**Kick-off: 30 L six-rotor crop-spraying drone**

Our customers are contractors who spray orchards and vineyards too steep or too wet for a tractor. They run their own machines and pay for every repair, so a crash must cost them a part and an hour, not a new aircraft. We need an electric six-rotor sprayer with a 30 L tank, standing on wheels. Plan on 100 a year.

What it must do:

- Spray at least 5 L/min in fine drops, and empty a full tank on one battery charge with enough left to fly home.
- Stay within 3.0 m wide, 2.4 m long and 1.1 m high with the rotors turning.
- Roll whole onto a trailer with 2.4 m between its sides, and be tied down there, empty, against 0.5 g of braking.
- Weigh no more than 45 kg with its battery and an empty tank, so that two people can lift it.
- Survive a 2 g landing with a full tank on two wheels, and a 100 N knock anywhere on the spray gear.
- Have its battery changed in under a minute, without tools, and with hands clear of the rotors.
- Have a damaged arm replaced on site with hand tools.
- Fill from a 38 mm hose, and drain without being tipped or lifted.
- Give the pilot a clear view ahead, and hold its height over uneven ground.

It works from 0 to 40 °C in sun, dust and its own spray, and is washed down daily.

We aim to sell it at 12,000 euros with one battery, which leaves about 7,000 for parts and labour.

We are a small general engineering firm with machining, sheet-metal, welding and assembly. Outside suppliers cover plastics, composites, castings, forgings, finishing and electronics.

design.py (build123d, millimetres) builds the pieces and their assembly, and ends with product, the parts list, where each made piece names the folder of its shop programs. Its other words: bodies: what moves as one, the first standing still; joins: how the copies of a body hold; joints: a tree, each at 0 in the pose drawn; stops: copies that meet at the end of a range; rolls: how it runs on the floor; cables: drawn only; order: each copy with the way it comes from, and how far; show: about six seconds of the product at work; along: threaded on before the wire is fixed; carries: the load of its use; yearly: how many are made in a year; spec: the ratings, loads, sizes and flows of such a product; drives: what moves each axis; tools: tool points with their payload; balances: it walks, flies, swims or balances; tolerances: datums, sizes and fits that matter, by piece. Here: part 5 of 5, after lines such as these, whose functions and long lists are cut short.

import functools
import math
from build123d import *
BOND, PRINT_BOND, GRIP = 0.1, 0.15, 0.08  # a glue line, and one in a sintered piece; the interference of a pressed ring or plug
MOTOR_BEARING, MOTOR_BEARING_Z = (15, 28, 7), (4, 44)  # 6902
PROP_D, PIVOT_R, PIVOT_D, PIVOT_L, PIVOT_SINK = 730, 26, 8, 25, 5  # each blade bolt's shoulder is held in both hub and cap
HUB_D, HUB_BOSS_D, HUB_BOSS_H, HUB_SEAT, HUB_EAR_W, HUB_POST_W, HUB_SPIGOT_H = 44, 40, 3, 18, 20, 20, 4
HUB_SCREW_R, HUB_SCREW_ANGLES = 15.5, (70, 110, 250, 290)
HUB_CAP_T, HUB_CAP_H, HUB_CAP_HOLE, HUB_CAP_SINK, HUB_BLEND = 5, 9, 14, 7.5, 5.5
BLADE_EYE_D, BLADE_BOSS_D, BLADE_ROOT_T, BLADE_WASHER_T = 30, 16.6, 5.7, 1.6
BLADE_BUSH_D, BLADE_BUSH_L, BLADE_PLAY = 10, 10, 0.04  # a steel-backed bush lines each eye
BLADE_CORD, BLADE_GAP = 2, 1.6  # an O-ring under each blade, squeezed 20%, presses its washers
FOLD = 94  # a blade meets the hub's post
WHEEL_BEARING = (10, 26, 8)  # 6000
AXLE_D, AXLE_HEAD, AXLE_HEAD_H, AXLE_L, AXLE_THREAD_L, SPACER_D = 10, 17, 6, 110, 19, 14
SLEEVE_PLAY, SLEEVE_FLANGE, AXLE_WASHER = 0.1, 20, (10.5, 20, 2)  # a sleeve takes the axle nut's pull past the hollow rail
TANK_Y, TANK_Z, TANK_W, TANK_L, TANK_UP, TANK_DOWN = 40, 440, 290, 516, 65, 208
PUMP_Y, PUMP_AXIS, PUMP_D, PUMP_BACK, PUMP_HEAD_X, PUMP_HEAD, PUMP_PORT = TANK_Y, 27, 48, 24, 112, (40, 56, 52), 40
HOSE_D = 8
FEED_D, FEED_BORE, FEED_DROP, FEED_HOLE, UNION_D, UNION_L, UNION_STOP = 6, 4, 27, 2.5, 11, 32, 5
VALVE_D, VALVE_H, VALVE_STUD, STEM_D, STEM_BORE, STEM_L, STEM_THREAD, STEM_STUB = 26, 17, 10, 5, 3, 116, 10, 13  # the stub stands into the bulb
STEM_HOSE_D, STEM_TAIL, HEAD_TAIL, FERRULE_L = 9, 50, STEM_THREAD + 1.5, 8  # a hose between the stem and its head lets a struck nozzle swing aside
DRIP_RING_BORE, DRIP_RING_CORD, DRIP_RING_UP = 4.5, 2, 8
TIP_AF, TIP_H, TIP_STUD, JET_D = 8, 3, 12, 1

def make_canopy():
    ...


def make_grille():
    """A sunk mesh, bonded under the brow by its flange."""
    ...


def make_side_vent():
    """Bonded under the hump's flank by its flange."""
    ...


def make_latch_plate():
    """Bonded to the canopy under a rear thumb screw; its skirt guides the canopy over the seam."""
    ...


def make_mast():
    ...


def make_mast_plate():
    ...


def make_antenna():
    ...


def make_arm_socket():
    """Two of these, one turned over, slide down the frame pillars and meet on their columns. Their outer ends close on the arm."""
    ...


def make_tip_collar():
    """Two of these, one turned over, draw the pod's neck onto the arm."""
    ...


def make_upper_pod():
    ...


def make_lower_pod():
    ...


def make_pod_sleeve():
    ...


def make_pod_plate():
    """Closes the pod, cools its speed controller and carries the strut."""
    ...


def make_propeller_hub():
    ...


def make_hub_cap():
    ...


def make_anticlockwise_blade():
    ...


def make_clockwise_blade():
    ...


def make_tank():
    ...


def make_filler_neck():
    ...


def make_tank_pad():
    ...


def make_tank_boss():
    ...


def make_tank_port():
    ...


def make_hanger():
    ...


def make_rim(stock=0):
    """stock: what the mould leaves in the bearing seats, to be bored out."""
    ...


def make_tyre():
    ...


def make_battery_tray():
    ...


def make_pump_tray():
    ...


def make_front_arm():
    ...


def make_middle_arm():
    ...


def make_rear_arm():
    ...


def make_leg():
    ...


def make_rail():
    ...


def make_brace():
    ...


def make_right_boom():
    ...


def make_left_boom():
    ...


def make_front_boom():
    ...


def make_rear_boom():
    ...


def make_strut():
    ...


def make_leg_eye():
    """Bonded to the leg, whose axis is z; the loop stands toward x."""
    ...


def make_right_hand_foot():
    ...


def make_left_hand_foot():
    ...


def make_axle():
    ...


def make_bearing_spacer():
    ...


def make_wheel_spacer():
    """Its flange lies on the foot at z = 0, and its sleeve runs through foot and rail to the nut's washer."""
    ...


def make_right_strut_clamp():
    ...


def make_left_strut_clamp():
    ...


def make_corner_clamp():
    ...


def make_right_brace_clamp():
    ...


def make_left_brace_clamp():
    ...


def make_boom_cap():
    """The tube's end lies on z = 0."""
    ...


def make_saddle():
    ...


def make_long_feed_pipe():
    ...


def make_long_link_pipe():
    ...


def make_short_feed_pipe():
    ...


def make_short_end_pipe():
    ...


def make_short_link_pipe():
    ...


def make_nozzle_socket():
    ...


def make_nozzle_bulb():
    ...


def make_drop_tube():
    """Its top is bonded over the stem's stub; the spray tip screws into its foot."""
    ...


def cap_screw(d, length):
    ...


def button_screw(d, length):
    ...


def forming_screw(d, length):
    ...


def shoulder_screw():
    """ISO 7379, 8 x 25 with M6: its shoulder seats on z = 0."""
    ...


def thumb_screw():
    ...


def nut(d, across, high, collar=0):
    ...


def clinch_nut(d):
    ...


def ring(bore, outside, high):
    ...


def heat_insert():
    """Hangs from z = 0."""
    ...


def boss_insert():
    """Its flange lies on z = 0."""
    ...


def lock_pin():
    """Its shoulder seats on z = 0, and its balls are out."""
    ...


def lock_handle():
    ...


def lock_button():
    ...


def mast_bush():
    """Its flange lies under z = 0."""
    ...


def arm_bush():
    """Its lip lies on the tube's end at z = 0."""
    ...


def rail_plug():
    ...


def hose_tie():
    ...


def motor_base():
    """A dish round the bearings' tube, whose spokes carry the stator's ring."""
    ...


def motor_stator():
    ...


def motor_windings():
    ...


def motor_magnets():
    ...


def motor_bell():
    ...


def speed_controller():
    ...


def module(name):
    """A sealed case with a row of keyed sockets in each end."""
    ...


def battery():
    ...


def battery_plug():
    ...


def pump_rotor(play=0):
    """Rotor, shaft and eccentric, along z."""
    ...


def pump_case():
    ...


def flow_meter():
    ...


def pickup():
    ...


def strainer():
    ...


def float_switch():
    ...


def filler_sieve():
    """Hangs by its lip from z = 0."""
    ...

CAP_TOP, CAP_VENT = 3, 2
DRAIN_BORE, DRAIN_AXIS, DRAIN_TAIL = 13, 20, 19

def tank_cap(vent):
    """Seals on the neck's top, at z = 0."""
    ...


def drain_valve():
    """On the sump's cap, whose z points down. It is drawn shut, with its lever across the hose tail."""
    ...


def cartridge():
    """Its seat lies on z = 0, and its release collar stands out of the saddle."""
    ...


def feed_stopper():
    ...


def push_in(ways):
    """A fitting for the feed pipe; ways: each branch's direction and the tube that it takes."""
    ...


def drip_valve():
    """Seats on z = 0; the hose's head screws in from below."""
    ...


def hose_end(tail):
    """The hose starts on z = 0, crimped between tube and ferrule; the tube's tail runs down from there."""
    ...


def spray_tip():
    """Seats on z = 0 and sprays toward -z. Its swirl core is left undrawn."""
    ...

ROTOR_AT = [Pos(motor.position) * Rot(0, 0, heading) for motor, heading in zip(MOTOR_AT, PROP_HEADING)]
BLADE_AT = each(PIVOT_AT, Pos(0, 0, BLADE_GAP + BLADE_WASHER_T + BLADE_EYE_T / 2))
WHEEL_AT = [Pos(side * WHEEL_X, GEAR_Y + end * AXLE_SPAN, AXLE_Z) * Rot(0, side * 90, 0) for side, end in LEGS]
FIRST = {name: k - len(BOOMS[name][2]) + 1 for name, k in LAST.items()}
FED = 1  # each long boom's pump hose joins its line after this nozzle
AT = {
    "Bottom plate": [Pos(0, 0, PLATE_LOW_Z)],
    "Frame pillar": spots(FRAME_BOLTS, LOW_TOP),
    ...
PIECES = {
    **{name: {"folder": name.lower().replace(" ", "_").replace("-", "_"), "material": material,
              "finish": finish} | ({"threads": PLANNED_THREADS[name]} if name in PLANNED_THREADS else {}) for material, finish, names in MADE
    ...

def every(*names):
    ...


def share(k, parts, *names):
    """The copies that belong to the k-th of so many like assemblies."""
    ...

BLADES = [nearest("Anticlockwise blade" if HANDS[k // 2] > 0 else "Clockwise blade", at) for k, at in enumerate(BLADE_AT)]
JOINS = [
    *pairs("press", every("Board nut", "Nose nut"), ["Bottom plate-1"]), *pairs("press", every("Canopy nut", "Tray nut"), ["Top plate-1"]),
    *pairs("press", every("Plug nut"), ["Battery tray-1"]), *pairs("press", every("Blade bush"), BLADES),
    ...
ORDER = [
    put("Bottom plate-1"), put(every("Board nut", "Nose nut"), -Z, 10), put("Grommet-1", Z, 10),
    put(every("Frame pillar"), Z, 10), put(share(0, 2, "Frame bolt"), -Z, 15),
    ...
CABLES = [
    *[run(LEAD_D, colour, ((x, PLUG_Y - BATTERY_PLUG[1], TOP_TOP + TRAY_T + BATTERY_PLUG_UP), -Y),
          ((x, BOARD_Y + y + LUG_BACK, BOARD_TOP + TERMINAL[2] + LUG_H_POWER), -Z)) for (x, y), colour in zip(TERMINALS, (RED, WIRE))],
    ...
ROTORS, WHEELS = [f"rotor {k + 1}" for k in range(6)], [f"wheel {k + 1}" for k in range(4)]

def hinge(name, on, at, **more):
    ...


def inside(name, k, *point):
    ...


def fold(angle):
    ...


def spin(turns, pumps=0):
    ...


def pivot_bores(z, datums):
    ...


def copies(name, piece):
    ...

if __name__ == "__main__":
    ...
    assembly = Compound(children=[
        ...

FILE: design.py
        *copies("Power module", module("Power module")),  # Power module
        *copies("Receiver", module("Receiver")),  # Receiver
        *copies("Bus hub", module("Bus hub")),  # Bus hub
        *copies("Battery tray", make_battery_tray()),  # Battery tray
        *copies("Tray screw", button_screw(4, 6)),  # Tray screw
        *copies("Battery", battery()),  # Battery
        *copies("Lock pin", lock_pin()),  # Lock pin
        *copies("Lock pin handle", lock_handle()),  # Lock pin handle
        *copies("Lock pin button", lock_button()),  # Lock pin button
        *copies("Battery plug", battery_plug()),  # Battery plug
        *copies("Plug nut", clinch_nut(4)),  # Plug nut
        *copies("Plug screw", button_screw(4, 8)),  # Plug screw
        *copies("Canopy", make_canopy()),  # Canopy
        *copies("Grille", make_grille()),  # Grille
        *copies("Side vent", make_side_vent()),  # Side vent
        *copies("Latch plate", make_latch_plate()),  # Latch plate
        *copies("Thumb screw", thumb_screw()),  # Thumb screw
        *copies("Mast", make_mast()),  # Mast
        *copies("Mast plate", make_mast_plate()),  # Mast plate
        *copies("Mast bush", mast_bush()),  # Mast bush
        *copies("Mast screw", button_screw(3, 8)),  # Mast screw
        *copies("Antenna screw", button_screw(3, 6)),  # Antenna screw
        *copies("Antenna", make_antenna()),  # Antenna
        *copies("Front arm", make_front_arm()),  # Front arm
        *copies("Middle arm", make_middle_arm()),  # Middle arm
        *copies("Rear arm", make_rear_arm()),  # Rear arm
        *copies("Arm bush", arm_bush()),  # Arm bush
        *copies("Arm socket", make_arm_socket()),  # Arm socket
        *copies("Socket screw", button_screw(4, 16)),  # Socket screw
        *copies("Socket insert", heat_insert()),  # Socket insert
        *copies("Arm bolt", cap_screw(5, 70)),  # Arm bolt
        *copies("Arm nut", nut(5, 8, 4.7, 1.5)),  # Arm nut
        *copies("Tip collar", make_tip_collar()),  # Tip collar
        *copies("Collar screw", forming_screw(3.5, 16)),  # Collar screw
        *copies("Upper pod", make_upper_pod()),  # Upper pod
        *copies("Lower pod", make_lower_pod()),  # Lower pod
        *copies("Pod sleeve", make_pod_sleeve()),  # Pod sleeve
        *copies("Pod plate", make_pod_plate()),  # Pod plate
        *copies("Pod screw", cap_screw(4, 90)),  # Pod screw
        *copies("Speed controller", speed_controller()),  # Speed controller
        *copies("Controller screw", button_screw(3, 6)),  # Controller screw
        *copies("Motor base", motor_base()),  # Motor base
        *copies("Motor stator", motor_stator()),  # Motor stator
        *copies("Motor windings", motor_windings()),  # Motor windings
        *copies("Motor bearing", ring(*MOTOR_BEARING)),  # Motor bearing
        *copies("Motor bell", motor_bell()),  # Motor bell
        *copies("Motor magnets", motor_magnets()),  # Motor magnets
        *copies("Propeller hub", make_propeller_hub()),  # Propeller hub
        *copies("Hub cap", make_hub_cap()),  # Hub cap
        *copies("Hub screw", cap_screw(4, 45)),  # Hub screw
        *copies("Blade bolt", shoulder_screw()),  # Blade bolt
        *copies("Blade bush", ring(PIVOT_D + BLADE_PLAY, BLADE_BUSH_D + GRIP / 2, BLADE_BUSH_L)),  # Blade bush
        *copies("Blade O-ring", Torus((PIVOT_D + BLADE_CORD) / 2, BLADE_CORD / 2)),  # Blade O-ring
        *copies("Blade washer", ring(8.4, 16, BLADE_WASHER_T)),  # Blade washer
        *copies("Anticlockwise blade", make_anticlockwise_blade()),  # Anticlockwise blade
        *copies("Clockwise blade", make_clockwise_blade()),  # Clockwise blade
        *copies("Hose tie", hose_tie()),  # Hose tie
        *copies("Tank", make_tank()),  # Tank
        *copies("Filler neck", make_filler_neck()),  # Filler neck
        *copies("Filler cap", tank_cap(CAP_VENT)),  # Filler cap
        *copies("Sump cap", tank_cap(DRAIN_BORE)),  # Sump cap
        *copies("Drain valve", drain_valve()),  # Drain valve
        *copies("Filler sieve", filler_sieve()),  # Filler sieve
        *copies("Tank pad", make_tank_pad()),  # Tank pad
        *copies("Tank boss", make_tank_boss()),  # Tank boss
        *copies("Boss insert", boss_insert()),  # Boss insert
        *copies("Tank port", make_tank_port()),  # Tank port
        *copies("Pickup", pickup()),  # Pickup
        *copies("Strainer", strainer()),  # Strainer
        *copies("Float switch", float_switch()),  # Float switch
        *copies("Pump tray", make_pump_tray()),  # Pump tray
        *copies("Hanger", make_hanger()),  # Hanger
        *copies("Pump", pump_case()),  # Pump
        *copies("Pump rotor", pump_rotor()),  # Pump rotor
        *copies("Flow meter", flow_meter()),  # Flow meter
        *copies("Pump screw", button_screw(4, 8)),  # Pump screw
        *copies("Leg", make_leg()),  # Leg
        *copies("Leg eye", make_leg_eye()),  # Leg eye
        *copies("Leg bolt", cap_screw(5, 45)),  # Leg bolt
        *copies("Leg nut", nut(5, 8, 4.7, 1.5)),  # Leg nut
        *copies("Right-hand foot", make_right_hand_foot()),  # Right-hand foot
        *copies("Left-hand foot", make_left_hand_foot()),  # Left-hand foot
        *copies("Rail", make_rail()),  # Rail
        *copies("Rail plug", rail_plug()),  # Rail plug
        *copies("Brace", make_brace()),  # Brace
        *copies("Right brace clamp", make_right_brace_clamp()),  # Right brace clamp
        *copies("Left brace clamp", make_left_brace_clamp()),  # Left brace clamp
        *copies("Rim", make_rim()),  # Rim
        *copies("Tyre", make_tyre()),  # Tyre
        *copies("Bearing inner ring", ring(WHEEL_BEARING[0], 15.1, WHEEL_BEARING[2])),  # Bearing inner ring
        *copies("Bearing outer ring", ring(15.6, *WHEEL_BEARING[1:])),  # Bearing outer ring
        *copies("Bearing spacer", make_bearing_spacer()),  # Bearing spacer
        *copies("Wheel spacer", make_wheel_spacer()),  # Wheel spacer
        *copies("Axle", make_axle()),  # Axle
        *copies("Axle washer", ring(*AXLE_WASHER)),  # Axle washer
        *copies("Axle nut", nut(AXLE_D, 16, 8.4, 3)),  # Axle nut
        *copies("Strut", make_strut()),  # Strut
        *copies("Right strut clamp", make_right_strut_clamp()),  # Right strut clamp
        *copies("Left strut clamp", make_left_strut_clamp()),  # Left strut clamp
        *copies("Corner clamp", make_corner_clamp()),  # Corner clamp
        *copies("Clamp screw", forming_screw(3.5, 16)),  # Clamp screw
        *copies("Right boom", make_right_boom()),  # Right boom
        *copies("Left boom", make_left_boom()),  # Left boom
        *copies("Front boom", make_front_boom()),  # Front boom
        *copies("Rear boom", make_rear_boom()),  # Rear boom
        *copies("Boom cap", make_boom_cap()),  # Boom cap
        *copies("Saddle", make_saddle()),  # Saddle
        *copies("Saddle screw", button_screw(3, 16)),  # Saddle screw
        *copies("Saddle nut", nut(3, 5.5, 2.4, 1.6)),  # Saddle nut
        *copies("Long feed pipe", make_long_feed_pipe()),  # Long feed pipe
        *copies("Long link pipe", make_long_link_pipe()),  # Long link pipe
        *copies("Short feed pipe", make_short_feed_pipe()),  # Short feed pipe
        *copies("Short end pipe", make_short_end_pipe()),  # Short end pipe
        *copies("Short link pipe", make_short_link_pipe()),  # Short link pipe
        *copies("Feed union", push_in([((1, 0, 0), FEED_D), ((-1, 0, 0), FEED_D)])),  # Feed union
        *copies("Feed tee", push_in([((1, 0, 0), FEED_D), ((-1, 0, 0), FEED_D), ((0, 1, 0), HOSE_D)])),  # Feed tee
        *copies("Feed elbow", push_in([((1, 0, 0), FEED_D), ((0, 1, 0), FEED_D)])),  # Feed elbow
        *copies("Feed stopper", feed_stopper()),  # Feed stopper
        *copies("Cartridge", cartridge()),  # Cartridge
        *copies("Outlet plug", button_screw(5, VALVE_STUD)),  # Outlet plug
        *copies("Anti-drip valve", drip_valve()),  # Anti-drip valve
        *copies("Nozzle stem", hose_end(STEM_TAIL)),  # Nozzle stem
        *copies("Nozzle hose", ring(STEM_D - GRIP, STEM_HOSE_D, STEM_L - STEM_TAIL - HEAD_TAIL)),  # Nozzle hose
        *copies("Hose head", hose_end(HEAD_TAIL)),  # Hose head
        *copies("Drip ring", Torus((DRIP_RING_BORE + DRIP_RING_CORD) / 2, DRIP_RING_CORD / 2)),  # Drip ring
        *copies("Drop tube", make_drop_tube()),  # Drop tube
        *copies("Spray tip", spray_tip()),  # Spray tip
        *copies("Nozzle socket", make_nozzle_socket()),  # Nozzle socket
        *copies("Nozzle bulb", make_nozzle_bulb()),  # Nozzle bulb
    ])

product = {
    "name": "Agricultural spraying hexacopter drone",
    "yearly": 100,
    "pieces": PIECES,
    "bodies": {
        "frame": [],
        **{rotor: share(k, 6, "Motor bell", "Motor magnets", "Propeller hub", "Hub cap", "Hub screw", "Blade bolt", "Blade O-ring", "Blade washer") for k,
           rotor in enumerate(ROTORS)},
        **{f"blade {k + 1}": list(pair) for k, pair in enumerate(zip(BLADES, every("Blade bush")))},
        **{wheel: share(k, 4, "Rim", "Tyre", "Bearing outer ring") for k, wheel in enumerate(WHEELS)},
        **{f"pump {k + 1}": [copy] for k, copy in enumerate(every("Pump rotor"))},
    },
    "joins": JOINS,
    "joints": [
        *[hinge(rotor, "frame", at) for rotor, at in zip(ROTORS, ROTOR_AT)],
        *[hinge(f"blade {k + 1}", ROTORS[k // 2], at, range=[-FOLD, FOLD], holds_by=[f"Blade washer-{2 * k + 1}", BLADES[k]]) for k, at in enumerate(BLADE_AT)],
        *[hinge(wheel, "frame", Pos(at.position) * Rot(0, 90, 0)) for wheel, at in zip(WHEELS, WHEEL_AT)],
        *[hinge(f"pump {k + 1}", "frame", at * Pos(0, 0, PUMP_HEAD_X / 2)) for k, at in enumerate(AT["Pump rotor"])],
    ],
    "stops": [{"joint": f"blade {k + 1}", "at": end, "between": [copy, f"Propeller hub-{k // 2 + 1}"]} for k, copy in enumerate(BLADES)
              for end in (-FOLD, FOLD)],
    "drives": [
        *[{"joint": rotor, "by": [f"Motor base-{k + 1}", f"Motor bell-{k + 1}"], "rated": 5.5, "peak": 10, "speed": 4600 * 6} for k,
          rotor in enumerate(ROTORS)],  # 0.087 N m/A at 63 and 115 A
        *[{"joint": f"pump {k + 1}", "by": [f"Pump-{k + 1}", f"Pump rotor-{k + 1}"], "rated": 0.15, "peak": 0.3, "speed": 3000 * 6} for k in range(2)],
    ],
    "tools": [{"on": "Tank-1", "at": [0, TANK_Y, TANK_Z + (TANK_UP - TANK_DOWN) / 2], "payload_kg": 30}],
    "carries": [{"on": ["Tank-1"], "newtons": 300}],
    "balances": True,
    "rolls": {"along": [0, -1, 0], "wheels": [[wheel, f"Tyre-{k + 1}"] for k, wheel in enumerate(WHEELS)]},
    # 51.8 V from the battery, 225 A in loaded hover and 540 A for seconds, by its plug and two 35 mm2 leads to the power board's terminals.
    #   The remote's disarm stops the rotors; the switch on the pack's open tail face cuts all power, and so does drawing the pack.
    #   While the remote's arming key is out or its link is down, the flight controller starts no stopped rotor; rotors in flight keep turning.
    #   Rotors 1 to 6: an XT90 outlet each, a 6 mm2 pair through the arm to its 120 A controller, three 6 mm2 phase leads to the motor; a throttle lead from the flight controller.
    #   Pumps 1 and 2: a 5 A ceramic fuse in a holder and an XT30 each, a two-core lead through the belly to the pump's own driver; the bus lead commands both.
    #   Power module: a 5 A ceramic fuse in a holder and an XT30.
    # 5 V, 3 A from the power module: flight controller, and from it the receiver, which feeds the camera.
    # 12 V, 4 A from the power module: two lamps and the bus hub, with three radars, the antenna and the pumps' bus lead.
    # 5 V from each pump's driver: its flow meter; the float switch goes to the left one.
    "cables": CABLES,
    "tolerances": {"Propeller hub": pivot_bores(HUB_SEAT - PIVOT_SINK / 2, [[HUB_SCREW_R, 0, 0], [MOTOR_BEARING[0] / 2, 0, HUB_BOSS_H]]),
                   "Hub cap": pivot_bores(HUB_CAP_T / 2, [[HUB_SCREW_R, 0, 0], [PIVOT_R + PIVOT_D / 2, 0, HUB_CAP_T / 2]])},
    "order": ORDER,
    "show": [
        {"move": fold(85), "seconds": 0.8},
        {"move": {"roll": 400}, "seconds": 1.2},
        {"light": True, "seconds": 0.2},
        {"move": spin(1) | fold(0), "seconds": 1},  # spinning throws the blades open
        {"move": spin(9, 8) | {"roll": 1000}, "seconds": 3, "steady": True},
    ],
    "spec": {
        "grams": 34000,
        "volts": 51.8,
        "flows": [{"of": "water", "bar": 4, "in": inside("Feed tee", k, 0, UNION_L / 2 - 3, 0), "out": inside("Spray tip", FIRST[boom] + FED, 0, 0, 2),
                   "bore": JET_D} for k, boom in enumerate(("Right boom", "Left boom"))],
    },
}
